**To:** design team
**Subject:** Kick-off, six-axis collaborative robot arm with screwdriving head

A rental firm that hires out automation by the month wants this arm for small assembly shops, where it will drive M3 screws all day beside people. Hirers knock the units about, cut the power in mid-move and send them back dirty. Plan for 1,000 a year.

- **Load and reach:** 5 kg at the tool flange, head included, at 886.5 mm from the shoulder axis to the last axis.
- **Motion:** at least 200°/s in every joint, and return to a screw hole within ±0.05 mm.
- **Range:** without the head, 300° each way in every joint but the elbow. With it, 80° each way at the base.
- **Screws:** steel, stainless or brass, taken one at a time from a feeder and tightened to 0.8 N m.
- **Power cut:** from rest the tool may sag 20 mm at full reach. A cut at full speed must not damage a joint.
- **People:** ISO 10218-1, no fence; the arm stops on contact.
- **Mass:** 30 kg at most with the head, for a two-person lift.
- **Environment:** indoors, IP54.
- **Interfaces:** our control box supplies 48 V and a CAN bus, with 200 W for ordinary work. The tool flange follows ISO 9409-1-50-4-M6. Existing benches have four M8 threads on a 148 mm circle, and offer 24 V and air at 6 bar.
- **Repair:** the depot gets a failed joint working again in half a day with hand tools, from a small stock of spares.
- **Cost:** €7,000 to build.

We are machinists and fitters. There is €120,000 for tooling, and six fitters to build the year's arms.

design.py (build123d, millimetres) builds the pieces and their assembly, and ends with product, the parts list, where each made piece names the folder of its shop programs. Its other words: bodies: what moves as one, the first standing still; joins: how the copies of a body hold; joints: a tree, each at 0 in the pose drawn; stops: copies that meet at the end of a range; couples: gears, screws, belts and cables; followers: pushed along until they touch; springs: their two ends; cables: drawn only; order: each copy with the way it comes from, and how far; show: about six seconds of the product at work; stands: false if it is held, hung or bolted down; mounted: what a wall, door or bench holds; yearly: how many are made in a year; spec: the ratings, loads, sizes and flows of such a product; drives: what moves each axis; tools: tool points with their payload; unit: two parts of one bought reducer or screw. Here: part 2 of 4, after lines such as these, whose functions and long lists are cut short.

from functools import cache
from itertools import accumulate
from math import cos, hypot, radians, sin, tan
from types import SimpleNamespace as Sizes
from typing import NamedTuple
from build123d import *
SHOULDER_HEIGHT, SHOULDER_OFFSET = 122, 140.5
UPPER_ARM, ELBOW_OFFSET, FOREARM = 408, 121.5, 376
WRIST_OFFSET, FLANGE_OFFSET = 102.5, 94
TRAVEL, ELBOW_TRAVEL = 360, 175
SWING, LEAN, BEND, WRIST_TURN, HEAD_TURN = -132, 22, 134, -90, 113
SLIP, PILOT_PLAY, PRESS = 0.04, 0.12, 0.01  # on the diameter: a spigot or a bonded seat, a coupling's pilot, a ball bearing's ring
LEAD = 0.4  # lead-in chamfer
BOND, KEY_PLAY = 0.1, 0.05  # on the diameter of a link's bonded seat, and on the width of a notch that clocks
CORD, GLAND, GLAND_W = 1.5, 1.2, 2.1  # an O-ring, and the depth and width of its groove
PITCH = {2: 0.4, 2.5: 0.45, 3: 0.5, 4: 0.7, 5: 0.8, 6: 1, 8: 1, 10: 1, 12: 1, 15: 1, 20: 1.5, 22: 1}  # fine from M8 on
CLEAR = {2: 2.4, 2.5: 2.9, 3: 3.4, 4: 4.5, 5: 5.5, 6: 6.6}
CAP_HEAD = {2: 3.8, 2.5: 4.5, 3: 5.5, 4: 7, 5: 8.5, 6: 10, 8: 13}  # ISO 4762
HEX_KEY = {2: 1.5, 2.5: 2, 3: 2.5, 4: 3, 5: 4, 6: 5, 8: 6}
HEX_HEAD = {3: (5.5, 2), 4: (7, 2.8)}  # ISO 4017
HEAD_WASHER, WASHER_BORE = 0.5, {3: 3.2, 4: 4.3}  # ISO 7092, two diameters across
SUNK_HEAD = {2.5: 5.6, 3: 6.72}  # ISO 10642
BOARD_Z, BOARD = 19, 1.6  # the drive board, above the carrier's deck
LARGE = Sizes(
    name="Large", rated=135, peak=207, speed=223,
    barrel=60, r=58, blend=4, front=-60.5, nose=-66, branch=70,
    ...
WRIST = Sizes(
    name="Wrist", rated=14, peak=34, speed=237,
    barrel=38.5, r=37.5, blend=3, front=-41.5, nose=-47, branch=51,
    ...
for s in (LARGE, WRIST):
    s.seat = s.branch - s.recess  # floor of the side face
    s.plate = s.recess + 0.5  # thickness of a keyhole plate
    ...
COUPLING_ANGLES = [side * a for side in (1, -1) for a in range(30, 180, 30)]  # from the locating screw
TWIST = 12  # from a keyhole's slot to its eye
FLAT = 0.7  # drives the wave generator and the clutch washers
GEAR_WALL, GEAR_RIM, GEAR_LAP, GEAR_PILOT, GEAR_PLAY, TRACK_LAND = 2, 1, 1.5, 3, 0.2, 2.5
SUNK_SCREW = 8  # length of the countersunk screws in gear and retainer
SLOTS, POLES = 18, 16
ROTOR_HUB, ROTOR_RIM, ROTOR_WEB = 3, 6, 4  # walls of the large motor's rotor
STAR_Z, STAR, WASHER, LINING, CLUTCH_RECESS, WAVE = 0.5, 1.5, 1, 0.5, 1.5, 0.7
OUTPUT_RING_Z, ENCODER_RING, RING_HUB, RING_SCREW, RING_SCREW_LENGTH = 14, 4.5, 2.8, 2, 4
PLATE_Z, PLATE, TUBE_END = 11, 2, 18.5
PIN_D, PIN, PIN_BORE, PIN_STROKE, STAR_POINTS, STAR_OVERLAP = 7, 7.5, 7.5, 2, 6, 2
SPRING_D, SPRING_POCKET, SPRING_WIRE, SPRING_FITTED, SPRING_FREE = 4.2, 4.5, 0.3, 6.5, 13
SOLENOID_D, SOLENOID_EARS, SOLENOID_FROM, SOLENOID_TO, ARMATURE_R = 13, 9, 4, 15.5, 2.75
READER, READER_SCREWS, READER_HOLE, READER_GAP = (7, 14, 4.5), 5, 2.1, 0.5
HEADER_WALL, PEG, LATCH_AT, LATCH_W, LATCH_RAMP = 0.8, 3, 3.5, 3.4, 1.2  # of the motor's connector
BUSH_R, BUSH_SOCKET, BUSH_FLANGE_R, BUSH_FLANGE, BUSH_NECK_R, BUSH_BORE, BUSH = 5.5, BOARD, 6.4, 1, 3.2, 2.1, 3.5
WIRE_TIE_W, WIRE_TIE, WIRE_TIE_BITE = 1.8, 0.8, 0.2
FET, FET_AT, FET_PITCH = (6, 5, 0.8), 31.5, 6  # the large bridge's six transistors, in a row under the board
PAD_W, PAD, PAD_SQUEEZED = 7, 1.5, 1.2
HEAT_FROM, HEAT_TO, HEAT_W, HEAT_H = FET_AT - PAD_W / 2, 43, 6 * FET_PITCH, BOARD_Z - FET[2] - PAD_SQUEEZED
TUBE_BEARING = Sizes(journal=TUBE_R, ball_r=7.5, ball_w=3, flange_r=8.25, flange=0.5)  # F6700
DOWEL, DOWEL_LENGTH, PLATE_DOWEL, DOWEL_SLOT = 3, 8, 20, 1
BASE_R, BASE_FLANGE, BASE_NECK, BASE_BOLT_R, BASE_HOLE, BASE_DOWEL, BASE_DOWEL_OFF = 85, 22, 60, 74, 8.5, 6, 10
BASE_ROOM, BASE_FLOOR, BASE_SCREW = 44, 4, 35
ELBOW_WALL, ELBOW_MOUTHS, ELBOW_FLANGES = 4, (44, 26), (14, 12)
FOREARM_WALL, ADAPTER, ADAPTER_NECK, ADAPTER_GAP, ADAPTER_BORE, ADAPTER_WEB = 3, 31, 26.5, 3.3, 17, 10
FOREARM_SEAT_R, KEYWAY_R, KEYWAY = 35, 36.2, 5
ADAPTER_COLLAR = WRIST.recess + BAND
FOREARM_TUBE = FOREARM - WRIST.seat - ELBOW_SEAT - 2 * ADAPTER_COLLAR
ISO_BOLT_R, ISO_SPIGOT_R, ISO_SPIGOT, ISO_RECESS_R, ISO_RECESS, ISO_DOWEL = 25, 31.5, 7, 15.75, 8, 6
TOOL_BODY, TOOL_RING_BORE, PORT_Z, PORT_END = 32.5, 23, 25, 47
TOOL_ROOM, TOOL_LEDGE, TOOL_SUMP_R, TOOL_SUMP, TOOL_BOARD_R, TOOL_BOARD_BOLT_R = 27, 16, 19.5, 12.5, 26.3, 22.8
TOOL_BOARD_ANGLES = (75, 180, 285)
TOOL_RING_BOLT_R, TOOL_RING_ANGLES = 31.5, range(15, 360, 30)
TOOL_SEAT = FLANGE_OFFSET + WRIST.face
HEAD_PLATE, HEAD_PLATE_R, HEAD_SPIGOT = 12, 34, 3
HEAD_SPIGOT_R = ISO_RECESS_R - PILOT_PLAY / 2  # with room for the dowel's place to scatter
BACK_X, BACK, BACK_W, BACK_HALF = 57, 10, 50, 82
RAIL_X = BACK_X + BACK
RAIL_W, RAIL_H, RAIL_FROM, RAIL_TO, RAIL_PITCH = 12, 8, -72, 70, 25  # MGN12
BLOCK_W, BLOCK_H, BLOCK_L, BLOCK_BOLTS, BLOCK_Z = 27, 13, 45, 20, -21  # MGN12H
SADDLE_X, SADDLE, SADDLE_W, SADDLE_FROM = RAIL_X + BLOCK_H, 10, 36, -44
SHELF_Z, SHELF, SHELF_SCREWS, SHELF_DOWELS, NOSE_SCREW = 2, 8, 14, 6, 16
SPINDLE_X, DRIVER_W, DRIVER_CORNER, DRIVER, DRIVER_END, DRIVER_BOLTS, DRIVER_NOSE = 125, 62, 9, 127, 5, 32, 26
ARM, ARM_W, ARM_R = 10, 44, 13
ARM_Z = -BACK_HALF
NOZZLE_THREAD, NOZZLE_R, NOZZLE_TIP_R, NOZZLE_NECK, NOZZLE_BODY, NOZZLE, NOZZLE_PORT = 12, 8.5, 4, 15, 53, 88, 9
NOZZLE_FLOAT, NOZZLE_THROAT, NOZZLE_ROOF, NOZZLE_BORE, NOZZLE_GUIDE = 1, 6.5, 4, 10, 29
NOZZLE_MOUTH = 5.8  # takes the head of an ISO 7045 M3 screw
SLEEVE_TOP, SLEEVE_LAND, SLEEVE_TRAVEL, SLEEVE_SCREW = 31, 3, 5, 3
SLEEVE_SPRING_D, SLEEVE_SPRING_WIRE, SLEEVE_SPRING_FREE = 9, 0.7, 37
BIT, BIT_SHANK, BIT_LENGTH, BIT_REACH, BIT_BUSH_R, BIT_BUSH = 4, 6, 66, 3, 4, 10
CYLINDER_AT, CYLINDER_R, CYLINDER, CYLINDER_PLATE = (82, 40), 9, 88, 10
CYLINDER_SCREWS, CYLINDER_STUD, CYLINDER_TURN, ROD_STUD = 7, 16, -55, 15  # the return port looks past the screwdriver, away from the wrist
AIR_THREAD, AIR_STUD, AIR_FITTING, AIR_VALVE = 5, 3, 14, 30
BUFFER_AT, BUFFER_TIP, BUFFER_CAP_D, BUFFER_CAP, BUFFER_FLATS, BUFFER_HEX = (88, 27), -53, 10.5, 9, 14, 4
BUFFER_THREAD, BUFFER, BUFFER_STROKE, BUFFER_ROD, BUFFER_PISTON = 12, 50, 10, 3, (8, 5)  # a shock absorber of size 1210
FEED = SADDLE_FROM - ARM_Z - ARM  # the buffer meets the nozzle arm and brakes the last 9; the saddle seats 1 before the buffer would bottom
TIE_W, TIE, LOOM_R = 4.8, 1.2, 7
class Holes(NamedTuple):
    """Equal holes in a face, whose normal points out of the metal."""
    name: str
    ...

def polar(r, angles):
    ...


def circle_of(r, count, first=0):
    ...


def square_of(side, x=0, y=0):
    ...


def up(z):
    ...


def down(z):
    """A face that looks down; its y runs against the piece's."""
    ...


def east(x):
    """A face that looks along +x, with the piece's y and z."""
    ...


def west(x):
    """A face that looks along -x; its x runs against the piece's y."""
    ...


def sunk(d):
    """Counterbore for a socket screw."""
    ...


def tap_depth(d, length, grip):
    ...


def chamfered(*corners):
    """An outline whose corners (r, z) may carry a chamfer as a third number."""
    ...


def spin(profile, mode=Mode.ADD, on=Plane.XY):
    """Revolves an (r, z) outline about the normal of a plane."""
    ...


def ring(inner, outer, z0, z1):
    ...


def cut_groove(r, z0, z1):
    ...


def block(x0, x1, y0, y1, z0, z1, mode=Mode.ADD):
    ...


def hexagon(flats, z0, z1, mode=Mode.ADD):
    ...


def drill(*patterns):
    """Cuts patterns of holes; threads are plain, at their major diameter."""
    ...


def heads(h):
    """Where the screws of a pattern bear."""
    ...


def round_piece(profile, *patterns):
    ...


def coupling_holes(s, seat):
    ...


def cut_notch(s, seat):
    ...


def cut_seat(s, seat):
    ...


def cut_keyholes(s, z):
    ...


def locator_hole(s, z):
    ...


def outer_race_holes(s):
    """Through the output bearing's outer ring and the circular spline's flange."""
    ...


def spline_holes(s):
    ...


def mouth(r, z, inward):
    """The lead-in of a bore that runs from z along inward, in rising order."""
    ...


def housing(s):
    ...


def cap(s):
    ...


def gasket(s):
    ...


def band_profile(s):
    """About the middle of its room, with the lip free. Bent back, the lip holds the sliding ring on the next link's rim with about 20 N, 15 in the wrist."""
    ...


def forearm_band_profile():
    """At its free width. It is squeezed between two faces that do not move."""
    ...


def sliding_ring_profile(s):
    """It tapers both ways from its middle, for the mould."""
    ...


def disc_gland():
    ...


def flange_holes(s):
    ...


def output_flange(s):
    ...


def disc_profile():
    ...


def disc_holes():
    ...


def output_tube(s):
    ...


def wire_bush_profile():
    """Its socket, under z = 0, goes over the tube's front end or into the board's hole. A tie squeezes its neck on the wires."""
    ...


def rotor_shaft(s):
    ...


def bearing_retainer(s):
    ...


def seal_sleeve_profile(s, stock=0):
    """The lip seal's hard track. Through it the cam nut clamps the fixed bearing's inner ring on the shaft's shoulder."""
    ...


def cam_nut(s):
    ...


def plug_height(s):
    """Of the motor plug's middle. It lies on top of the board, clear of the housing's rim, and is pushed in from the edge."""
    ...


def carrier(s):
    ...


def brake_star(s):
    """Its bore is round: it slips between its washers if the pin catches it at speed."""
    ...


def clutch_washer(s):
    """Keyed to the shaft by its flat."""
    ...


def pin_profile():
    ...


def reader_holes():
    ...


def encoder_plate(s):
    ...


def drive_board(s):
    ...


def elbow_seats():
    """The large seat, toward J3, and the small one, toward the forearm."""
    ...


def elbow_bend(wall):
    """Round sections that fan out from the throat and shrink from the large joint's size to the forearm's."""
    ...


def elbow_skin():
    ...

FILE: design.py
def elbow_room(beyond=0):
    """The cored passage, narrowed at both ends by the flanges that take the screws."""
    with BuildPart() as room:
        add(elbow_bend(ELBOW_WALL))
        for seat, flange in zip(elbow_seats(), ELBOW_FLANGES):
            split(bisect_by=seat.offset(-flange), keep=Keep.BOTTOM)
        for seat, flange, mouth in zip(elbow_seats(), ELBOW_FLANGES, ELBOW_MOUTHS):
            spin(ring(0, mouth, -flange - 1, 1 + beyond), on=seat)
    return room.part


def make_elbow():
    with BuildPart() as piece:
        add(elbow_skin())
        add(elbow_room(), mode=Mode.SUBTRACT)
        for s, seat in zip((LARGE, WRIST), elbow_seats()):
            cut_seat(s, seat)
    return piece.part


def adapter_profile():
    pilot, spigot = WRIST.pilot - PILOT_PLAY / 2, FOREARM_SEAT_R - BOND / 2
    return chamfered((ADAPTER_BORE, 0, LEAD), (pilot, 0, LEAD), (pilot, ADAPTER_COLLAR), (spigot, ADAPTER_COLLAR), (spigot, ADAPTER, 0.8),
                     (spigot - 3, ADAPTER, LEAD), (spigot - 3, ADAPTER_COLLAR + ADAPTER_WEB), (ADAPTER_BORE, ADAPTER_COLLAR + ADAPTER_WEB, LEAD))


def adapter_groove():
    """The spanner's way to the screw heads."""
    return ADAPTER_NECK, WRIST.plate, WRIST.plate + ADAPTER_GAP


def adapter_holes():
    spigot = FOREARM_SEAT_R - BOND / 2
    return [locator_hole(WRIST, 0), Holes("dowel hole", east(spigot), [(0, ADAPTER_COLLAR + KEYWAY / 2)], DOWEL, spigot + DOWEL_LENGTH + 0.2 - KEYWAY_R, "ream", pointed=True)]


def make_forearm_adapter():
    with BuildPart() as piece:
        spin(adapter_profile())
        cut_groove(*adapter_groove())
        cut_keyholes(WRIST, 0)
        drill(*adapter_holes())
    return piece.part


def forearm_tube_profile():
    """Both ends are bored to size for the adapters."""
    bore, seat = WRIST.r - FOREARM_WALL, ADAPTER - ADAPTER_COLLAR + 0.5
    return chamfered((FOREARM_SEAT_R, 0), (WRIST.r, 0, 0.3), (WRIST.r, FOREARM_TUBE, 0.3), (FOREARM_SEAT_R, FOREARM_TUBE),
                     (FOREARM_SEAT_R, FOREARM_TUBE - seat), (bore, FOREARM_TUBE - seat), (bore, seat), (FOREARM_SEAT_R, seat))


def forearm_keyways():
    return [(0, KEYWAY), (FOREARM_TUBE - KEYWAY, FOREARM_TUBE)]


def make_forearm_tube():
    """Two keyways in line take the adapters' dowels, which makes J3 and J4 parallel."""
    half = (DOWEL + KEY_PLAY) / 2
    with BuildPart() as piece:
        spin(forearm_tube_profile())
        for z0, z1 in forearm_keyways():
            block(0, KEYWAY_R, -half, half, z0, z1, Mode.SUBTRACT)
    return piece.part


def tool_ring_profile():
    rim, spigot = TOOL_SEAT + WRIST.recess, TOOL_ROOM - SLIP / 2
    return chamfered((TOOL_RING_BORE, TOOL_BODY - 1.5), (spigot, TOOL_BODY - 1.5, LEAD), (spigot, TOOL_BODY), (WRIST.r, TOOL_BODY, 0.3), (WRIST.r, rim),
                     (WRIST.pilot, rim, LEAD), (WRIST.pilot, TOOL_SEAT), (TOOL_RING_BORE, TOOL_SEAT, LEAD))


def tool_ring_holes():
    thick = TOOL_SEAT - TOOL_BODY
    return [Holes("ring screws", up(TOOL_SEAT), polar(TOOL_RING_BOLT_R, TOOL_RING_ANGLES), CLEAR[2.5], thick, through=True, countersink=SUNK_HEAD[2.5]),
            coupling_holes(WRIST, up(TOOL_SEAT))._replace(depth=thick, through=True)]


def make_tool_ring():
    with BuildPart() as piece:
        spin(tool_ring_profile())
        cut_notch(WRIST, up(TOOL_SEAT))
        drill(*tool_ring_holes())
    return piece.part


def tool_body_profile():
    return chamfered((0, ISO_RECESS), (ISO_RECESS_R, ISO_RECESS), (ISO_RECESS_R, 0, LEAD), (ISO_SPIGOT_R, 0, 0.8), (ISO_SPIGOT_R, ISO_SPIGOT), (WRIST.r, ISO_SPIGOT, 1.2),
                     (WRIST.r, TOOL_BODY, 0.3), (TOOL_ROOM, TOOL_BODY, LEAD), (TOOL_ROOM, TOOL_LEDGE), (TOOL_SUMP_R, TOOL_LEDGE), (TOOL_SUMP_R, TOOL_SUMP), (0, TOOL_SUMP))


def tool_body_holes():
    return [Holes("tool threads", down(0), circle_of(ISO_BOLT_R, 4, 45), 6, 8, "tap"),
            Holes("dowel hole", down(0), [(ISO_BOLT_R, 0)], ISO_DOWEL, 6, "ream"),
            Holes("ring threads", up(TOOL_BODY), polar(TOOL_RING_BOLT_R, TOOL_RING_ANGLES), 2.5, tap_depth(2.5, 10, TOOL_SEAT - TOOL_BODY), "tap"),
            Holes("board threads", up(TOOL_LEDGE), tool_board_holes().points, 2.5, tap_depth(2.5, 6, BOARD), "tap"),
            Holes("port thread", east(WRIST.r), [(0, PORT_Z)], 8, WRIST.r - TOOL_ROOM + 1, "tap", True)]


def make_tool_body():
    return round_piece(tool_body_profile(), *tool_body_holes())


def tool_board_holes():
    return Holes("board screws", up(BOARD), polar(TOOL_BOARD_BOLT_R, TOOL_BOARD_ANGLES), 2.7, BOARD, through=True)


def make_tool_board():
    return round_piece(ring(0, TOOL_BOARD_R, 0, BOARD), tool_board_holes())


# ================================================================ the screwdriving head
def head_plate_outline():
    with BuildSketch(up(-HEAD_PLATE)) as outline:
        Circle(HEAD_PLATE_R)
        Polygon((0, -HEAD_PLATE_R), (20, -HEAD_PLATE_R), (BACK_X, -BACK_W / 2), (BACK_X, BACK_W / 2), (20, HEAD_PLATE_R), (0, HEAD_PLATE_R), align=None)
    return outline.sketch


def head_plate_holes():
    return [Holes("flange screws", down(-HEAD_PLATE), circle_of(ISO_BOLT_R, 4, 45), CLEAR[6], HEAD_PLATE, through=True, counterbore=sunk(6)),
            Holes("dowel hole", up(0), [(0, ISO_BOLT_R)], ISO_DOWEL, 6.5, "ream"),
            Holes("edge threads", east(BACK_X), [(y, -HEAD_PLATE / 2) for y in (-19, 19)], 5, tap_depth(5, 16, BACK - sunk(5)[1]), "tap")]


def make_head_plate():
    with BuildPart() as piece:
        extrude(head_plate_outline(), HEAD_PLATE)
        spin(ring(0, HEAD_SPIGOT_R, 0, HEAD_SPIGOT))
        drill(*head_plate_holes())
    return piece.part


def back_plate_outline():
    with BuildSketch(east(BACK_X)) as outline:
        Rectangle(BACK_W, 2 * BACK_HALF)
    return outline.sketch


def rail_holes():
    return Holes("rail screws", east(RAIL_X + RAIL_H), [(0, z) for z in range(RAIL_FROM + 10, RAIL_TO, RAIL_PITCH)], 3.5, RAIL_H, through=True, counterbore=(6, 4.5))


def back_plate_holes():
    return [Holes("head plate screws", east(RAIL_X), head_plate_holes()[2].points, CLEAR[5], BACK, through=True, counterbore=sunk(5)),
            Holes("nozzle arm screws", west(BACK_X), nozzle_arm_holes()[1].points, CLEAR[4], BACK, through=True, counterbore=sunk(4)),
            Holes("rail threads", east(RAIL_X), rail_holes().points, 3, BACK, "tap", True),
            Holes("cylinder plate screws", west(BACK_X), cylinder_plate_holes()[1].points, CLEAR[4], BACK, through=True, counterbore=sunk(4))]


def make_back_plate():
    with BuildPart() as piece:
        extrude(back_plate_outline(), BACK)
        drill(*back_plate_holes())
    return piece.part


def saddle_outline():
    with BuildSketch(east(SADDLE_X)) as outline:
        with Locations((0, SADDLE_FROM)):
            Rectangle(SADDLE_W, SHELF_Z - SADDLE_FROM, align=(Align.CENTER, Align.MIN))
    return outline.sketch


def saddle_holes():
    return [Holes("block screws", east(SADDLE_X + SADDLE), square_of(BLOCK_BOLTS, 0, BLOCK_Z), CLEAR[3], SADDLE, through=True, counterbore=sunk(3)),
            Holes("shelf threads", up(SHELF_Z), shelf_holes()[0].points, 4, tap_depth(4, 10, SHELF - sunk(4)[1]), "tap"),
            Holes("dowel holes", up(SHELF_Z), shelf_holes()[4].points, DOWEL, DOWEL_LENGTH / 2, "ream", pointed=True)]


def make_saddle():
    with BuildPart() as piece:
        extrude(saddle_outline(), SADDLE)
        drill(*saddle_holes())
    return piece.part


def shelf_outline():
    x0, x1, half = SADDLE_X - 3, SPINDLE_X + DRIVER_W / 2, DRIVER_W / 2
    x, y = CYLINDER_AT
    with BuildSketch(up(SHELF_Z)) as outline:
        Polygon((x0, -half), (x1 - DRIVER_CORNER, -half), (x1, DRIVER_CORNER - half), (x1, half - DRIVER_CORNER), (x1 - DRIVER_CORNER, half),
                (x + 7, y + 7), (x - 8, y + 7), align=None)
        fillet(outline.vertices(), 3)
    return outline.sketch


def shelf_holes():
    top = up(SHELF_Z + SHELF)
    return [Holes("saddle screws", top, [(SADDLE_X + SADDLE / 2, y) for y in (-SHELF_SCREWS, SHELF_SCREWS)], CLEAR[4], SHELF, through=True, counterbore=sunk(4)),
            Holes("driver screws", down(SHELF_Z), square_of(DRIVER_BOLTS, SPINDLE_X), CLEAR[4], SHELF, through=True, counterbore=sunk(4)),
            Holes("nose bore", top, [(SPINDLE_X, 0)], DRIVER_NOSE + PILOT_PLAY, SHELF, through=True),
            Holes("rod hole", top, [CYLINDER_AT], CLEAR[5], SHELF, through=True),
            Holes("dowel holes", top, [(SADDLE_X + SADDLE / 2, y) for y in (-SHELF_DOWELS, SHELF_DOWELS)], DOWEL + SLIP / 2, SHELF, "ream", True),
            Holes("buffer thread", top, [BUFFER_AT], BUFFER_THREAD, SHELF, "tap", True),
            Holes("nose thread", Plane.XZ.offset(DRIVER_W / 2), [(SPINDLE_X, SHELF_Z + SHELF / 2)], 4, (DRIVER_W - DRIVER_NOSE) / 2 + 0.5, "tap", True)]


def make_driver_shelf():
    with BuildPart() as piece:
        extrude(shelf_outline(), SHELF)
        drill(*shelf_holes())
    return piece.part


def nozzle_arm_outline():
    """Its far side is wider, as the buffer's anvil."""
    x, y = BUFFER_AT[0] + BUFFER_CAP_D / 2, BUFFER_AT[1] + BUFFER_FLATS / 2
    with BuildSketch(up(ARM_Z)) as outline:
        Polygon((RAIL_X, -ARM_W / 2), (RAIL_X + 16, -ARM_W / 2), (SPINDLE_X + ARM_R, -ARM_R + 2), (SPINDLE_X + ARM_R, ARM_R - 2), (x, y), (RAIL_X, y), align=None)
        fillet(outline.vertices().group_by(Axis.X)[-1], ARM_R - 1)
    return outline.sketch


def nozzle_arm_holes():
    return [Holes("nozzle seat", up(ARM_Z + ARM), [(SPINDLE_X, 0)], NOZZLE_THREAD + 2 * NOZZLE_FLOAT, ARM, through=True),
            Holes("edge threads", west(RAIL_X), [(y, ARM_Z + ARM / 2) for y in (-15, 0, 15)], 4, tap_depth(4, 14, BACK - sunk(4)[1]), "tap")]


def make_nozzle_arm():
    with BuildPart() as piece:
        extrude(nozzle_arm_outline(), ARM)
        drill(*nozzle_arm_holes())
    return piece.part


def cylinder_plate_outline():
    """It stands on the back plate's front, outside the circle in which J6's housing and its coupling swing past."""
    (x, y), r, near = CYLINDER_AT, CYLINDER_R + 1, -2 * CYLINDER_SCREWS
    with BuildSketch(up(BACK_HALF - CYLINDER_PLATE)) as outline:
        Polygon((RAIL_X, near), (x + 1, near), (x + r, y - 2 * r), (x + r, y + r), (x - r, y + r), (RAIL_X, BACK_W / 2), align=None)
        fillet([v for v in outline.vertices() if v.X > RAIL_X + 1], CYLINDER_R)
    return outline.sketch


def cylinder_plate_holes():
    return [Holes("cylinder thread", up(BACK_HALF), [CYLINDER_AT], 10, CYLINDER_PLATE, "tap", True),
            Holes("edge threads", west(RAIL_X), [(y, BACK_HALF - CYLINDER_PLATE / 2) for y in (-CYLINDER_SCREWS, CYLINDER_SCREWS)], 4, tap_depth(4, 14, BACK - sunk(4)[1]), "tap")]


def make_cylinder_plate():
    with BuildPart() as piece:
        extrude(cylinder_plate_outline(), CYLINDER_PLATE)
        drill(*cylinder_plate_holes())
    return piece.part


def nozzle_profile():
    """Its shoulder, at z = 0, bears under the arm. The neck floats in the arm, and is centred by the bit in its bush before the nut is tightened.
    The chamber is wide enough for the suction to pass the bit's shank over the whole feed."""
    neck, bore, guide, floor = (NOZZLE_THREAD - SLIP) / 2, NOZZLE_BORE / 2, NOZZLE_GUIDE - NOZZLE_BODY, NOZZLE_NECK - BIT_BUSH
    return chamfered((bore, -NOZZLE_BODY, 0.3), (NOZZLE_R, -NOZZLE_BODY, 2.5), (NOZZLE_R, 0), (neck, 0), (neck, NOZZLE_NECK, 0.8), (BIT_BUSH_R, NOZZLE_NECK, 0.3), (BIT_BUSH_R, floor),
                     (NOZZLE_THROAT / 2, floor), (NOZZLE_THROAT / 2, -NOZZLE_ROOF), (bore - 0.25, -NOZZLE_ROOF), (bore - 0.25, guide), (bore, guide))


def nozzle_holes():
    wall = NOZZLE_R - NOZZLE_BORE / 2 + 1.5
    return [Holes("suction port", east(NOZZLE_R), [(0, -NOZZLE_PORT)], AIR_THREAD, wall, "tap", True),
            Holes("stop thread", west(-NOZZLE_R), [(0, sleeve_waist()[2] - SLEEVE_SCREW / 2)], SLEEVE_SCREW, wall, "tap", True)]


def make_suction_nozzle():
    return round_piece(nozzle_profile(), *nozzle_holes())


def sleeve_profile():
    """Suction draws a screw up its mouth and holds it on the bit. It springs back where it meets the work."""
    r, bore = NOZZLE_BORE / 2 - 0.03, NOZZLE_MOUTH / 2
    return chamfered((bore, -NOZZLE, 0.3), (NOZZLE_TIP_R, -NOZZLE, 0.3), (NOZZLE_TIP_R, 1 - NOZZLE_BODY), (r, 1 - NOZZLE_BODY), (r, -SLEEVE_TOP, 0.3), (bore, -SLEEVE_TOP))


def sleeve_waist():
    """The stop screw's tip stands in it."""
    top = -SLEEVE_TOP - SLEEVE_LAND
    return NOZZLE_TIP_R - 0.2, top - SLEEVE_SCREW - SLEEVE_TRAVEL, top


def make_nozzle_sleeve():
    with BuildPart() as piece:
        spin(sleeve_profile())
        cut_groove(*sleeve_waist())
    return piece.part


def make_sleeve_spring():
    """The room that its coils take; it gives 3.3 N at rest and 5 N pushed in, against 2 N of suction."""
    return round_piece(ring(SLEEVE_SPRING_D / 2 - SLEEVE_SPRING_WIRE, SLEEVE_SPRING_D / 2, 0, SLEEVE_TOP - NOZZLE_ROOF))


# ================================================================ made pieces of the joints
def make_large_housing():
    return housing(LARGE)


def make_wrist_housing():
    return housing(WRIST)


def make_large_cap():
    return cap(LARGE)


def make_wrist_cap():
    return cap(WRIST)


def make_large_cap_gasket():
    return gasket(LARGE)


def make_wrist_cap_gasket():
    return gasket(WRIST)


def make_large_seal_band():
    return round_piece(band_profile(LARGE))


def make_wrist_seal_band():
    return round_piece(band_profile(WRIST))


def make_forearm_seal_band():
    return round_piece(forearm_band_profile())


def make_large_sliding_ring():
    return round_piece(sliding_ring_profile(LARGE))


def make_wrist_sliding_ring():
    return round_piece(sliding_ring_profile(WRIST))


def make_large_output_flange():
    return output_flange(LARGE)


def make_wrist_output_flange():
    return output_flange(WRIST)


def make_large_output_tube():
    return output_tube(LARGE)


def make_wrist_output_tube():
    return output_tube(WRIST)


def make_large_rotor_shaft():
    return rotor_shaft(LARGE)


def make_wrist_rotor_shaft():
    return rotor_shaft(WRIST)


def make_large_bearing_retainer():
    return bearing_retainer(LARGE)


def make_wrist_bearing_retainer():
    return bearing_retainer(WRIST)


def make_large_seal_sleeve():
    return round_piece(seal_sleeve_profile(LARGE))


def make_wrist_seal_sleeve():
    return round_piece(seal_sleeve_profile(WRIST))


def make_large_cam_nut():
    return cam_nut(LARGE)


def make_wrist_cam_nut():
    return cam_nut(WRIST)


def make_large_clutch_washer():
    return clutch_washer(LARGE)


def make_wrist_clutch_washer():
    return clutch_washer(WRIST)


def make_large_carrier():
    return carrier(LARGE)


def make_wrist_carrier():
    return carrier(WRIST)


def make_large_brake_star():
    return brake_star(LARGE)


def make_wrist_brake_star():
    return brake_star(WRIST)


def make_large_encoder_plate():
    return encoder_plate(LARGE)


def make_wrist_encoder_plate():
    return encoder_plate(WRIST)


def make_large_drive_board():
    return drive_board(LARGE)


def make_wrist_drive_board():
    return drive_board(WRIST)


def make_tube_flange():
    with BuildPart() as piece:
        spin(disc_profile())
        cut_groove(*disc_gland())
        drill(disc_holes())
    return piece.part


def make_wire_bush():
    return round_piece(wire_bush_profile())


def make_brake_pin():
    return round_piece(pin_profile())


def make_brake_spring():
    """The room that its coils take; it gives 1 N with the pin down and 0.7 N with it up."""
    return round_piece(ring(SPRING_D / 2 - SPRING_WIRE, SPRING_D / 2, 0, SPRING_FITTED))


# ================================================================ bought pieces
def shank(d, length):
    return [(0, -length), (0.38 * d, -length), (d / 2, 0.12 * d - length)]


@cache
def socket_screw(d, length):
    """ISO 4762."""
    with BuildPart() as piece:
        spin(chamfered(*shank(d, length), (d / 2, 0), (CAP_HEAD[d] / 2, 0), (CAP_HEAD[d] / 2, d, d / 10), (0, d)))
        hexagon(HEX_KEY[d], 0.45 * d, d, Mode.SUBTRACT)
    return piece.part


def hex_screw(d, length):
    """ISO 4017."""
    flats, height = HEX_HEAD[d]
    with BuildPart() as piece:
        spin([*shank(d, length), (d / 2, 0), (0, 0)])
        hexagon(flats, 0, height)
    return piece.part


def head_washer(d):
    """ISO 7092, hardened; it is put on its screw before the thread is rolled, and stays there."""
    return round_piece(ring(WASHER_BORE[d] / 2, d, 0, HEAD_WASHER))


def countersunk_screw(d, length):
    """ISO 10642."""
    with BuildPart() as piece:
        spin([*shank(d, length), (d / 2, -0.62 * d), (1.12 * d, 0), (0, 0)])
        hexagon(0.6 * d, -0.5 * d, 0, Mode.SUBTRACT)
    return piece.part


def set_screw(d, length):
    """ISO 4026."""
    with BuildPart() as piece:
        spin([*shank(d, length), (d / 2, 0), (0, 0)])
        hexagon(d / 2, -0.5 * d, 0, Mode.SUBTRACT)
    return piece.part


def o_ring_bore(groove):
    return round(2 * groove[0] - 0.1, 1)


def o_ring(groove):
    with BuildPart() as piece:
        Torus((o_ring_bore(groove) + CORD) / 2, CORD / 2)
    return piece.part


def dowel(d, length):
    """ISO 2338."""
    return round_piece(chamfered((0, 0), (d / 2, 0, d / 10), (d / 2, length, d / 10), (0, length)))


def spacer_thread(d, length):
    return Holes("thread", up(length), [(0, 0)], d, min(length - 0.8, 8), "tap", True)


def spacer(d, length):
    """A hexagonal post, with a stud 5 long."""
    with BuildPart() as piece:
        hexagon(d + 2.5, 0, length)
        spin([*shank(d, 5), (d / 2, 0), (0, 0)])
        drill(spacer_thread(d, length))
    return piece.part


def stud(d, z0, z1):
    return [{"male": True, "d": d, "pitch": PITCH[d], "from": [0, 0, z0], "to": [0, 0, z1]}]


def roller_track(s):
    """Height and half diagonal of the crossed rollers' square track. It lies behind the flange's threads, with 3.8 of steel between (2.8 in the wrist)."""
    return s.race_rear - TRACK_LAND - s.roller, s.roller


def inner_race_holes(s):
    screws, pin = flange_holes(s)[:2]
    return [Holes("flange threads", down(s.race_z), screws.points, s.flange_bolt, tap_depth(s.flange_bolt, s.flange_bolt_length, screws.depth - screws.counterbore[1]), "tap"),
            Holes("dowel hole", down(s.race_z), pin.points, DOWEL, DOWEL_LENGTH / 2),
            Holes("cup threads", up(s.cup_z), cup_holes(s).points, s.cup_bolt, s.cup_bolt_length - 1, "tap", True), *cup_dowel_holes(s)]


def inner_race(s):
    (z, half), rear, collar = roller_track(s), s.race_rear - 0.5, s.boss_r + 3
    return round_piece([*mouth(s.spigot_r, s.race_z, 1)[::-1], (s.race_r, s.race_z), (s.race_r, z - half), (s.race_r - half, z), (s.race_r, z + half), (s.race_r, rear),
                        (collar, rear), (collar, s.cup_z + 1), (s.boss_r, s.cup_z + 1), (s.boss_r, s.cup_z), (s.cup_bore, s.cup_z), (s.cup_bore, s.cup_z - s.cup_bolt_length - 1),
                        (s.spigot_r, s.cup_z - s.cup_bolt_length - 1)], *inner_race_holes(s))


def spline_threads(s):
    return Holes("spline threads", up(s.race_rear), spline_holes(s).points, s.spline_bolt, tap_depth(s.spline_bolt, SUNK_SCREW, s.spline_flange), "tap")


def outer_race(s):
    (z, half), bore, front = roller_track(s), s.race_r + 0.3, s.nose + 0.5
    spigot, step = s.bearing_r - GEAR_RIM - 0.005, s.race_rear - GEAR_LAP - 0.2
    return round_piece(chamfered((bore, front), (s.bearing_r, front), (s.bearing_r, step), (spigot, step), (spigot, s.race_rear, 0.3), (bore, s.race_rear),
                                 (bore, z + half + 0.25), (s.race_r - half + 0.05, z), (bore, z - half - 0.25)), outer_race_holes(s), spline_threads(s))


def cup_holes(s):
    return Holes("cup screws", up(s.cup_z + s.boss), circle_of(s.cup_bolt_r, s.cup_bolts), CLEAR[s.cup_bolt], s.boss, through=True)


def cup_dowel_holes(s):
    """Where the screws' friction alone is too little for the peak torque."""
    return [Holes("cup dowel", up(s.cup_z + s.boss), [p], DOWEL, DOWEL_LENGTH) for p in circle_of(s.boss_r - DOWEL, s.cup_dowels, 180 / s.cup_bolts)]


def flexspline(s):
    floor, boss, teeth = s.cup_z + s.boss, s.boss_r - SLIP / 2, s.web - s.spline - 1
    return round_piece(chamfered((s.cup_bore, s.cup_z), (boss, s.cup_z), (boss, floor - 0.5), (s.cup_r - 0.4, floor - 0.5, 1), (s.cup_r - 0.4, teeth), (s.cup_r, teeth),
                                 (s.cup_r, s.web - 0.7), (s.cup_r - 0.9, s.web - 0.7), (s.cup_r - 0.9, floor, 0.7), (s.cup_bore, floor)), cup_holes(s), *cup_dowel_holes(s))


def circular_spline(s):
    """It is the gear unit's case too: it runs forward round the cup, to a flange that is centred on the output bearing."""
    teeth, outside, bore, rim, lap = s.cup_r + 0.05, s.spline_r - 0.01, s.spline_r - GEAR_WALL, s.bearing_r - GEAR_RIM, s.race_rear - GEAR_LAP
    return round_piece(chamfered((teeth, s.cam_z), (bore, s.cam_z), (bore, s.race_rear), (rim, s.race_rear), (rim, lap), (s.bearing_r, lap), (s.bearing_r, s.bearing_seat, LEAD),
                                 (outside, s.bearing_seat), (outside, s.cam_z + s.spline, LEAD), (teeth, s.cam_z + s.spline)), outer_race_holes(s), spline_holes(s))


def wave_generator(s):
    r = s.cup_r - 0.95
    with BuildPart() as piece:
        spin(chamfered((s.stub, s.cam_z), (r, s.cam_z, LEAD), (r, s.cam_seat, LEAD), (s.stub, s.cam_seat)))
        for z in (s.cam_z, s.cam_seat - 1):
            spin(ring(0.78 * r, 0.93 * r, z, z + 1), Mode.SUBTRACT)
        block(s.stub - FLAT + 0.02, s.stub + 1, -5, 5, s.cam_z, s.cam_seat)
    return piece.part


def stator(s):
    """Yoke and teeth, with a coil on each tooth."""
    yoke, tooth, top = s.stator_r - s.winding + 0.8, s.gap_r / 6, s.winding + s.stack
    with BuildPart() as piece:
        with BuildSketch(up(s.winding)):
            Circle(s.stator_r - SLIP / 2)
            Circle(yoke, mode=Mode.SUBTRACT)
            with PolarLocations(s.gap_r, SLOTS):
                Rectangle(yoke - s.gap_r + 0.5, tooth, align=(Align.MIN, Align.CENTER))
        extrude(amount=s.stack)
        chamfer(piece.faces().sort_by(Axis.Z)[0].outer_wire().edges(), 0.3)
        with BuildSketch():
            with PolarLocations(s.gap_r + 1.5, SLOTS):
                Rectangle(yoke - s.gap_r - 2.2, 2.1 * tooth, align=(Align.MIN, Align.CENTER))
        extrude(amount=top + s.winding - 0.8)
        spin(ring(s.gap_r + 2.5, yoke, top + s.winding - 0.8, top + s.winding))  # the ring that links the coils
    return piece.part


def rotor(s):
    """A steel yoke with its magnets."""
    r = s.gap_r - 0.5
    with BuildPart() as piece:
        with BuildSketch(up(s.winding - 0.5)):
            Circle(r)
            Circle(s.shaft_r, mode=Mode.SUBTRACT)
            with PolarLocations(r, POLES):
                Rectangle(r / 4, r / 16, mode=Mode.SUBTRACT)
        extrude(amount=s.stack + 1)
        if s is LARGE:
            middle = s.winding + s.stack / 2
            for side in (1, -1):
                spin(ring(s.shaft_r + ROTOR_HUB, r - ROTOR_RIM, middle + side * ROTOR_WEB / 2, middle + side * s.stack), Mode.SUBTRACT)
    return piece.part

def ball_ring(s, outer):
    """The outer ring with its balls, or the inner with its track."""
    r, z = s.journal + 0.32 * (s.ball_r - s.journal), s.ball_w / 2
    if outer:
        return round_piece(chamfered((r + 0.15, 0), (s.ball_r, 0, 0.3), (s.ball_r, s.ball_w, 0.3), (r + 0.15, s.ball_w), (r + 0.15, z + 0.73), (r - 0.58, z), (r + 0.15, z - 0.73)))
    return round_piece([(s.journal, 0), (r, 0), (r, z - 0.6), (r - 0.6, z), (r, z + 0.6), (r, s.ball_w), (s.journal, s.ball_w)])


def tube_bearing_outer():
    b = TUBE_BEARING
    with BuildPart() as piece:
        add(ball_ring(b, True))
        spin(ring(b.ball_r - 1, b.flange_r, b.ball_w - b.flange, b.ball_w))
    return piece.part


def lip_seal(shaft, bore, w):
    """Its back is z = 0, and its lip faces the grease."""
    k = (bore - shaft) / 10
    return round_piece(chamfered((shaft + 2 * k, 0), (shaft - 0.1, 0.7 - w), (shaft + k, 0.2 - w), (shaft + 3 * k, 0.2 - w), (shaft + 4 * k, -0.9),
                                 (bore - 3 * k, -0.9), (bore - 3 * k, -w), (bore + 0.1, -w), (bore + 0.1, 0, 0.3)))


def circlip(s):
    """DIN 471."""
    with BuildPart() as piece:
        with BuildSketch():
            with Locations((-0.4, 0)):
                Circle(s.groove + 1.9)
            with Locations((s.groove + 1.6, 0)):
                RectangleRounded(4, 7.4, 1.2)
            Circle(s.groove, mode=Mode.SUBTRACT)
            Rectangle(2 * s.stub, 1, align=(Align.MIN, Align.CENTER), mode=Mode.SUBTRACT)
            with Locations((s.groove + 1.8, 2.1), (s.groove + 1.8, -2.1)):
                Circle(0.85, mode=Mode.SUBTRACT)
        extrude(amount=s.clip)
    return piece.part


def bearing_wave_spring(s):
    return round_piece(ring(s.carrier_bore - 0.5, s.ball_r - 0.2, -0.04, WAVE + 0.04))


def clutch_lining(s):
    return round_piece(ring(s.stub + 0.5, s.clutch_r, 0, LINING))


def brake_disc_spring(s):
    """It works on the flat of its curve, so that tolerance and wear hardly change its force."""
    inner, outer, top = s.stub + 0.2, s.disc_r, s.clutch + 0.05
    return round_piece([(outer, -0.1), (outer, s.clutch_sheet - 0.1), (inner, top), (inner, top - s.clutch_sheet)])


def lead_plug(length, width, height):
    """A keyed plug, outside its socket's mouth at x = 0."""
    with BuildPart() as piece:
        block(0, length, -width / 2, width / 2, -height / 2, height / 2)
        block(length - 0.8, length, -width / 2 - 0.8, width / 2 + 0.8, -height / 2, height / 2)  # ears to pull it by
    return piece.part


def motor_header(s):
    (length, width), (_, plug, height) = s.header, s.motor_plug
    top, foot, pocket = height / 2, s.board_top - plug_height(s), plug / 2 - HEADER_WALL
    with BuildPart() as piece:
        block(-length, 0, -width / 2, width / 2, foot, top)
        block(-s.plug_nose - 0.2, 0, -pocket, pocket, HEADER_WALL - top, top - HEADER_WALL, Mode.SUBTRACT)
        with BuildSketch(Plane.XZ):
            Polygon((-LATCH_AT, top), (-0.5, top), (-LATCH_AT, top + LATCH_RAMP), align=None)
        extrude(amount=LATCH_W / 2, both=True)
        with Locations(*[(x - s.header_mouth, y, foot) for x, y in s.pegs]):
            Cylinder((PEG - BOND) / 2, BOARD + 1.5, align=(Align.CENTER, Align.CENTER, Align.MAX))
    return piece.part


def motor_plug(s):
    """Its nose is in the header, and its latch rocks on a post on top; a thumb on the lever's tail frees it."""
    length, width, height = s.motor_plug
    top, half, inset, lever = height / 2, LATCH_W / 2, HEADER_WALL + 0.05, height / 2 + LATCH_RAMP + 0.4
    with BuildPart() as piece:
        block(0, length, -width / 2, width / 2, -top, top)
        block(-s.plug_nose, 0, inset - width / 2, width / 2 - inset, inset - top, top - inset)
        block(1, 2, -half, half, top, lever)
        block(-LATCH_AT - 1.5, length - 1, -half, half, lever, lever + 1)
        block(-LATCH_AT - 1.5, -LATCH_AT - 0.05, -half, half, top + LATCH_RAMP / 2, lever)
    return piece.part


def bridge_transistor():
    """It hangs under the board, with its cooling face down."""
    with BuildPart() as piece:
        Box(*FET, align=(Align.CENTER, Align.CENTER, Align.MAX))
    return piece.part


def gap_pad():
    """At its free thickness; the transistors squeeze it with about 15 N."""
    with BuildPart() as piece:
        block(HEAT_FROM, HEAT_FROM + PAD_W, -HEAT_W / 2, HEAT_W / 2, HEAT_H, HEAT_H + PAD)
    return piece.part


def wire_tie():
    """Drawn tight, into the bush's neck."""
    r = BUSH_NECK_R - WIRE_TIE_BITE
    with BuildPart() as piece:
        spin(ring(r, r + WIRE_TIE, -WIRE_TIE_W / 2, WIRE_TIE_W / 2))
        block(-1.5, 1.5, -r - 3.3, -r - 0.3, -1.2, 1.2)
    return piece.part


def ring_thread(bore):
    return Holes("set screw", east(bore + RING_SCREW_LENGTH), [(0, RING_HUB / 2)], RING_SCREW, RING_SCREW_LENGTH + 0.5, "tap", True)


def encoder_ring(s, bore):
    """The code track, on a hub with a set screw."""
    hub = bore + RING_SCREW_LENGTH
    return round_piece([(bore, 0), (hub, 0), (hub, RING_HUB), (s.ring_r, RING_HUB), (s.ring_r, ENCODER_RING), (bore, ENCODER_RING)], ring_thread(bore))


def reader_pattern(tapped):
    length = READER[2]
    return Holes("screws", up(length), reader_holes(), 2, length, "tap", True) if tapped else Holes("screws", up(length), reader_holes(), READER_HOLE, length, through=True, counterbore=(4.4, 2.2))


def reader(tapped):
    """A read head of an encoder, with its sensing face at x = 0."""
    with BuildPart() as piece:
        block(0, READER[0], -READER[1] / 2, READER[1] / 2, 0, READER[2])
        drill(reader_pattern(tapped))
    return piece.part


def solenoid_holes():
    return Holes("screws", up(PLATE_Z + PLATE + 1), [(0, SOLENOID_EARS), (0, -SOLENOID_EARS)], CLEAR[2], 1, through=True)


def solenoid():
    with BuildPart() as piece:
        with BuildSketch(up(PLATE_Z + PLATE)):
            SlotCenterToCenter(2 * SOLENOID_EARS, 4.6, rotation=90)
            Circle(3, mode=Mode.SUBTRACT)
        extrude(amount=1)
        spin([(1.05, SOLENOID_FROM), (SOLENOID_D / 2, SOLENOID_FROM), (SOLENOID_D / 2, SOLENOID_TO), (1.05, SOLENOID_TO),
              (1.05, SOLENOID_TO - 1), (ARMATURE_R + 0.05, SOLENOID_TO - 1), (ARMATURE_R + 0.05, SOLENOID_FROM + 3), (1.05, SOLENOID_FROM + 3)])
        drill(solenoid_holes())
    return piece.part


def plunger():
    """Pulled in, with its rod on the brake pin."""
    tip, armature = PIN - PIN_BORE, SOLENOID_TO - 1 - PIN_STROKE
    return round_piece([(0, tip), (1, tip), (1, SOLENOID_FROM + 3), (ARMATURE_R, SOLENOID_FROM + 3), (ARMATURE_R, armature), (1, armature), (1, SOLENOID_TO + 0.5), (0, SOLENOID_TO + 0.5)])


def knurled(profile, r, z0, z1, flutes):
    with BuildPart() as piece:
        spin(profile)
        with BuildSketch(up(z0)):
            with PolarLocations(r, flutes):
                Rectangle(r / 12, r / 12, rotation=45)
        extrude(amount=z1 - z0, mode=Mode.SUBTRACT)
    return piece.part


def base_socket():
    return round_piece(chamfered((0, -12), (10, -12, 0.8), (10, 0), (15, 0), (15, 4, 0.8), (11, 4), (11, 14), (0, 14)))


def base_plug():
    return knurled(chamfered((0, 14), (11, 14), (11, 5), (16.5, 5, 1), (16.5, 19, 1), (13, 19), (13, 38), (9, 46), (9, 48), (11, 48, 1), (11, 57, 1), (0, 57)), 16.5, 5, 19, 20)


def tool_port():
    return round_piece(chamfered((0, -10), (4, -10, LEAD), (4, 0), (5, 0), (5, 1.5), (4, 1.5), (4, 7), (0, 7)))


def port_cap():
    end = PORT_END - WRIST.r
    return knurled(chamfered((4, 1.5), (6, 1.5), (6, end, 0.5), (0, end), (0, 7.5), (4, 7.5)), 6, 1.5, end, 20)


def rail():
    with BuildPart() as piece:
        block(RAIL_X, RAIL_X + RAIL_H, -RAIL_W / 2, RAIL_W / 2, RAIL_FROM, RAIL_TO)
        with Locations(*[(RAIL_X + RAIL_H - 2.5, side * RAIL_W / 2) for side in (1, -1)]):
            Cylinder(1.2, 2 * BACK_HALF, mode=Mode.SUBTRACT)
        drill(rail_holes())
    return piece.part


def guide_block_holes():
    return Holes("threads", east(SADDLE_X), saddle_holes()[0].points, 3, 4.5, "tap", True)


def guide_block():
    z0, z1 = BLOCK_Z - BLOCK_L / 2, BLOCK_Z + BLOCK_L / 2
    with BuildPart() as piece:
        block(RAIL_X + 3, SADDLE_X, -BLOCK_W / 2, BLOCK_W / 2, z0, z1)
        block(RAIL_X, RAIL_X + RAIL_H + 0.05, -RAIL_W / 2 - 0.05, RAIL_W / 2 + 0.05, z0, z1, Mode.SUBTRACT)
        with Locations(*[(RAIL_X + RAIL_H - 2.5, side * RAIL_W / 2, BLOCK_Z) for side in (1, -1)]):
            Cylinder(1.16, BLOCK_L)
        drill(guide_block_holes())
    return piece.part


def driver_section(z0, z1, grow=0):
    """A square extrusion with stepped corners; the screwdriver's foot is z = 0."""
    w = DRIVER_W + 2 * grow
    with BuildSketch(up(z0)) as section:
        Rectangle(w, w - 2 * DRIVER_CORNER)
        Rectangle(w - 2 * DRIVER_CORNER, w)
        RectangleRounded(w - 5, w - 5, 5)
    extrude(section.sketch, z1 - z0)


def driver_body():
    with BuildPart() as piece:
        driver_section(DRIVER_END, DRIVER - DRIVER_END)
        spin([(0, DRIVER_END), (5.05, DRIVER_END), (5.05, 20), (15.05, 20), (15.05, 100), (0, 100)], Mode.SUBTRACT)
    return piece.part


def driver_foot_holes():
    return Holes("threads", down(0), square_of(DRIVER_BOLTS), 4, DRIVER_END, "tap", True)


def driver_foot():
    with BuildPart() as piece:
        driver_section(0, DRIVER_END, 0.5)
        spin(ring(0, 5.05, 0, DRIVER_END), Mode.SUBTRACT)
        drill(driver_foot_holes())
    return piece.part


def driver_lid():
    with BuildPart() as piece:
        driver_section(DRIVER - DRIVER_END, DRIVER, 0.5)
    return piece.part


def driver_nose():
    return round_piece(chamfered((5.05, -32), (DRIVER_NOSE / 2, -32, 1), (DRIVER_NOSE / 2, 0), (5.05, 0)))


def driver_plug():
    return knurled(chamfered((0, 0), (8, 0), (8, 9), (9, 9), (9, 20), (7.5, 20), (7.5, 46, 2), (0, 46)), 9, 9, 20, 20)


def driver_spindle():
    """Rotor, chuck and bit."""
    tip = ARM_Z - NOZZLE + FEED - BIT_REACH - SHELF_Z - SHELF
    with BuildPart() as piece:
        spin(chamfered((0, tip), (BIT / 2, tip, 1.6), (BIT / 2, tip + BIT_LENGTH), (BIT_SHANK / 2, tip + BIT_LENGTH + 2), (BIT_SHANK / 2, -47),
                       (7, -47, 1), (7, -42), (10, -42, 1), (10, -32.3), (5, -32.3), (5, 20.05), (15, 20.05), (15, 99.95), (0, 99.95)))
        with Locations((0, 0, tip)), GridLocations(2.7, 2.7, 2, 2):
            Box(2, 2, 8, mode=Mode.SUBTRACT)
    return piece.part


def cylinder_ports():
    """For feed and for return."""
    return [Holes("port", face, [(0, 0)], AIR_THREAD, AIR_STUD + 0.5, "tap", True) for face in (up(CYLINDER), Plane((0, CYLINDER_R + 0.5, 10), (1, 0, 0), (0, 1, 0)))]


def hex_nut(d, flats, height):
    with BuildPart() as piece:
        hexagon(flats, 0, height)
        spin(ring(0, d / 2, 0, height), Mode.SUBTRACT)
    return piece.part


def air_cylinder():
    """Its nose shoulder is z = 0."""
    top = CYLINDER - 14
    return round_piece(chamfered((3.05, -CYLINDER_STUD), (5, -CYLINDER_STUD, 0.6), (5, 0), (CYLINDER_R + 0.5, 0, 0.6), (CYLINDER_R + 0.5, 16), (CYLINDER_R, 16), (CYLINDER_R, top + 3), (CYLINDER_R + 0.5, top + 3),
                                 (CYLINDER_R + 0.5, CYLINDER, 1), (0, CYLINDER), (0, top), (8, top), (8, top - 40), (3.05, top - 40)), *cylinder_ports())


def piston_rod():
    top, shoulder = CYLINDER - 14, SHELF_Z + SHELF - BACK_HALF
    return round_piece(chamfered((0, shoulder - ROD_STUD), (2.5, shoulder - ROD_STUD, 0.5), (2.5, shoulder), (4.5, shoulder), (4.5, shoulder + 4), (3, shoulder + 4),
                                 (3, top - 10), (7.95, top - 10), (7.95, top), (0, top)))


def buffer_body():
    """Threaded from the hexagon on its nose, at z = 0, to its tail."""
    r, rod, bore, end = BUFFER_THREAD / 2, BUFFER_ROD / 2 + 0.03, BUFFER_PISTON[0] / 2 + 0.03, BUFFER_HEX + BUFFER_PISTON[1] + BUFFER_STROKE
    with BuildPart() as piece:
        spin(chamfered((0, 0), (r, 0), (r, BUFFER, 0.8), (0, BUFFER)))
        hexagon(BUFFER_FLATS, 0, BUFFER_HEX)
        spin([(0, 0), (rod, 0), (rod, BUFFER_HEX), (bore, BUFFER_HEX), (bore, end), (0, end)], Mode.SUBTRACT)
    return piece.part


def buffer_plunger():
    """Rod and piston, as the unit's own spring holds them out."""
    rod, r, top = BUFFER_ROD / 2, BUFFER_PISTON[0] / 2, BUFFER_HEX + BUFFER_PISTON[1]
    foot = -BUFFER_STROKE - BUFFER_CAP / 2
    return round_piece([(0, foot), (rod, foot), (rod, BUFFER_HEX), (r, BUFFER_HEX), (r, top), (0, top)])


def buffer_cap():
    """The black striker on the plunger's end."""
    rod, r, tip = BUFFER_ROD / 2, BUFFER_CAP_D / 2, -BUFFER_STROKE - BUFFER_CAP
    with BuildPart() as piece:
        spin(chamfered((0, tip), (r, tip), (r, -BUFFER_STROKE, 0.5), (rod, -BUFFER_STROKE), (rod, tip + BUFFER_CAP / 2), (0, tip + BUFFER_CAP / 2)))
        fillet(piece.edges().filter_by(GeomType.CIRCLE).sort_by(Axis.Z)[0], 2.5)
    return piece.part


def nozzle_nut():
    return knurled(chamfered((NOZZLE_THREAD / 2, 0), (11, 0, 0.5), (11, 5, 0.5), (NOZZLE_THREAD / 2, 5)), 11, 0, 5, 24)


def bit_bush():
    return round_piece(chamfered((BIT_SHANK / 2 + 0.03, 0), (BIT_BUSH_R + 0.015, 0, 0.3), (BIT_BUSH_R + 0.015, BIT_BUSH), (BIT_SHANK / 2 + 0.03, BIT_BUSH, 0.3)))


def air_valve():
    """A push-in valve that hangs in its hose, along x, with a locknut and a knob."""
    half = AIR_VALVE / 2
    with BuildPart() as piece:
        add(knurled(chamfered((0, 0), (4, 0), (4, 8), (2, 8), (2, 13), (4.5, 13), (4.5, 18, 0.6), (0, 18)), 4.5, 13, 18, 16))
        spin(chamfered((0, -half), (4.5, -half, 1), (4.5, half, 1), (0, half)), on=east(0))
        hexagon(8, 8, 10)
    return piece.part


def hose_fitting():
    r = AIR_THREAD / 2
    with BuildPart() as piece:
        spin(chamfered((0, -AIR_STUD), (r, -AIR_STUD, LEAD), (r, 0), (3.8, 0), (3.8, AIR_FITTING, 0.6), (0, AIR_FITTING)))
        hexagon(8, 1, 6)
        spin(ring(0, 1, -AIR_STUD, AIR_FITTING), Mode.SUBTRACT)
    return piece.part


def ejector():
    """A push-in vacuum ejector, which hangs in its hoses and exhausts downward. Each of its three ports ends in a release collar."""
    with BuildPart() as piece:
        spin(chamfered((0, -15), (6.5, -15, 1), (6.5, 15, 1), (0, 15)), on=east(0))
        spin(chamfered((0, -13), (5.5, -13, 1), (5.5, 0), (0, 0)))
        for port in (east(15), east(-15).reverse(), down(-13)):
            spin(chamfered((0, 0), (3.5, 0), (3.5, 1.5), (5.5, 1.5), (5.5, 5, 1), (0, 5)), on=port)
    return piece.part


def cable_tie(r):
    """Round a tube, and round the leads that lie on its +x side."""
    with BuildPart() as piece:
        with BuildSketch():
            for grow, mode in ((TIE, Mode.ADD), (0, Mode.SUBTRACT)):
                c = (r - LOOM_R) / (r + LOOM_R / 2)
                n = (1 - c * c) ** 0.5
                a, b = ((r + grow) * c, (r + grow) * n), (r + LOOM_R / 2 + (LOOM_R + grow) * c, (LOOM_R + grow) * n)
                with BuildLine():
                    ThreePointArc(a, (-r - grow, 0), (a[0], -a[1]))
                    ThreePointArc(b, (r + 1.5 * LOOM_R + grow, 0), (b[0], -b[1]))
                    Line(a, b)
                    Line((a[0], -a[1]), (b[0], -b[1]))
                make_face(mode=mode)
        extrude(amount=TIE_W / 2, both=True)
    return piece.part


# ================================================================ where everything stands
SIDE = Location(Plane((0, 0, 0), (0, 0, 1), (1, 0, 0)))  # from a module to its branch, and back
FLIP = Rot(180, 0, 0)
LINKS = ["base", "shoulder", "upper arm", "forearm", "wrist 1", "wrist 2", "tool end"]

BENCH = Pos(0, 0, BASE_SCREW - BASE_FLANGE)  # the bench's top; the mounting screws go into it, down to z = 0
# OUT is the frame of a joint's output flange, CASE that of its housing
OUT1 = BENCH * Pos(0, 0, SHOULDER_HEIGHT)
CASE1 = OUT1 * Rot(0, 0, SWING)
OUT2 = CASE1 * SIDE * Pos(0, 0, SHOULDER_OFFSET)
CASE2 = OUT2 * Rot(0, 0, LEAN)
CASE3 = CASE2 * Pos(UPPER_ARM, 0, 0) * Rot(0, 0, 180)
OUT3 = CASE3 * Rot(0, 0, 180 - BEND)
CASE4 = OUT3 * Pos(FOREARM, 0, -ELBOW_OFFSET) * Rot(0, 180, 0)
OUT4 = CASE4 * Rot(0, 0, 90 + LEAN - BEND)
CASE5 = OUT4 * Pos(0, 0, -WRIST_OFFSET) * SIDE
OUT5 = CASE5 * Rot(0, 0, WRIST_TURN)
CASE6 = OUT5 * Pos(0, 0, -WRIST_OFFSET) * SIDE
OUT6 = CASE6 * Rot(0, 0, HEAD_TURN)
ELBOW = OUT3 * Pos(0, 0, LARGE.face + LARGE.recess) * FLIP
TOOL_RING = OUT6 * Pos(0, 0, -FLANGE_OFFSET)
TOOL = TOOL_RING * Rot(0, 0, 180)
HEAD = TOOL_RING * Rot(0, 0, 90)

J1, J2, J3, J4, J5, J6 = JOINTS = [
    Sizes(name=f"J{k + 1}", s=size, case=case, out=out, angle=angle, travel=ELBOW_TRAVEL if case is CASE3 else TRAVEL,
          on=LINKS[k], moves=LINKS[k + 1], case_body=LINKS[k + (k < 2)], out_body=LINKS[k + (k >= 2)])
    for k, (size, case, out, angle) in enumerate([(LARGE, CASE1, OUT1, SWING), (LARGE, CASE2, OUT2, LEAN), (LARGE, CASE3, OUT3, -BEND),
                                                  (WRIST, CASE4, OUT4, 90 + LEAN - BEND), (WRIST, CASE5, OUT5, WRIST_TURN), (WRIST, CASE6, OUT6, HEAD_TURN)])]

PLACES, BODIES, JOINS = {}, {link: [] for link in LINKS}, []


def at(frame, *point):
    return [round(v, 4) for v in (frame * Pos(*point)).position]


def way(frame, *direction):
    return [round(v, 6) for v in ((frame * Pos(*direction)).position - frame.position).normalized()]


def place(piece, body, *frames):
    """Enters copies of a piece, and gives their names."""
    known = PLACES.setdefault(piece, [])
    names = [f"{piece}-{len(known) + k + 1}" for k in range(len(frames))]
    known += frames
    BODIES.setdefault(body, []).extend(names)
    return names


def screws(piece, body, frame, holes):
    """The step that puts a screw in each hole of a pattern."""
    return put(place(piece, body, *[frame * head for head in heads(holes)]), frame * Location(holes.face), 1, 70)


def put(copies, frame, side=1, travel=130, **how):
    return {"put": copies, "from": way(frame, 0, 0, side), "travel": travel, **how}


def twist_on(group, seat, side):
    """Screw heads enter keyholes, and a short turn seats them. side: 1 if the group brings the keyholes, -1 if the screws."""
    # The screws stand half a turn loose for the twist. Then band and sliding ring are pushed aside, and an open-ended torque spanner tightens the heads
    # through the seam, M4 to 3 N m and M3 to 1.3, which holds 370 and 130 N m at a friction of 0.2. Here all are in their last place
    return put([f"@{group}"], seat, side, 40, turn={"at": at(seat, 0, 0, 0), "axis": way(seat, 0, 0, 1), "angle": -side * TWIST})


def join(a, b, how):
    JOINS.extend([copy, b[0], how] for copy in a)


def coupling_screws(s, body, seat, piece=None):
    """Each brings its captive washer, which passes the keyhole's eye and bears beside the slot with about 155 MPa."""
    spots = [seat * Rot(0, 0, a) * Pos(s.bolt_r, 0, s.plate) for a in COUPLING_ANGLES]
    bolts = place(piece or f"{s.name} coupling screw", body, *[spot * Pos(0, 0, HEAD_WASHER) * Rot(0, 0, 30) for spot in spots])
    group = f"set of {bolts[0]}"
    return [{"group": group, "steps": [{"put": bolts}, put(place(f"{s.name} coupling washer", body, *spots), seat, -1, 20)]}, put([f"@{group}"], seat, 1, 20)]


def locating_screw(s, body, seat, r=None):
    head = seat * Pos(r or s.r, 0, s.recess / 2) * SIDE
    return put(place(f"{s.name} locating screw", body, head), head, 1, 15)
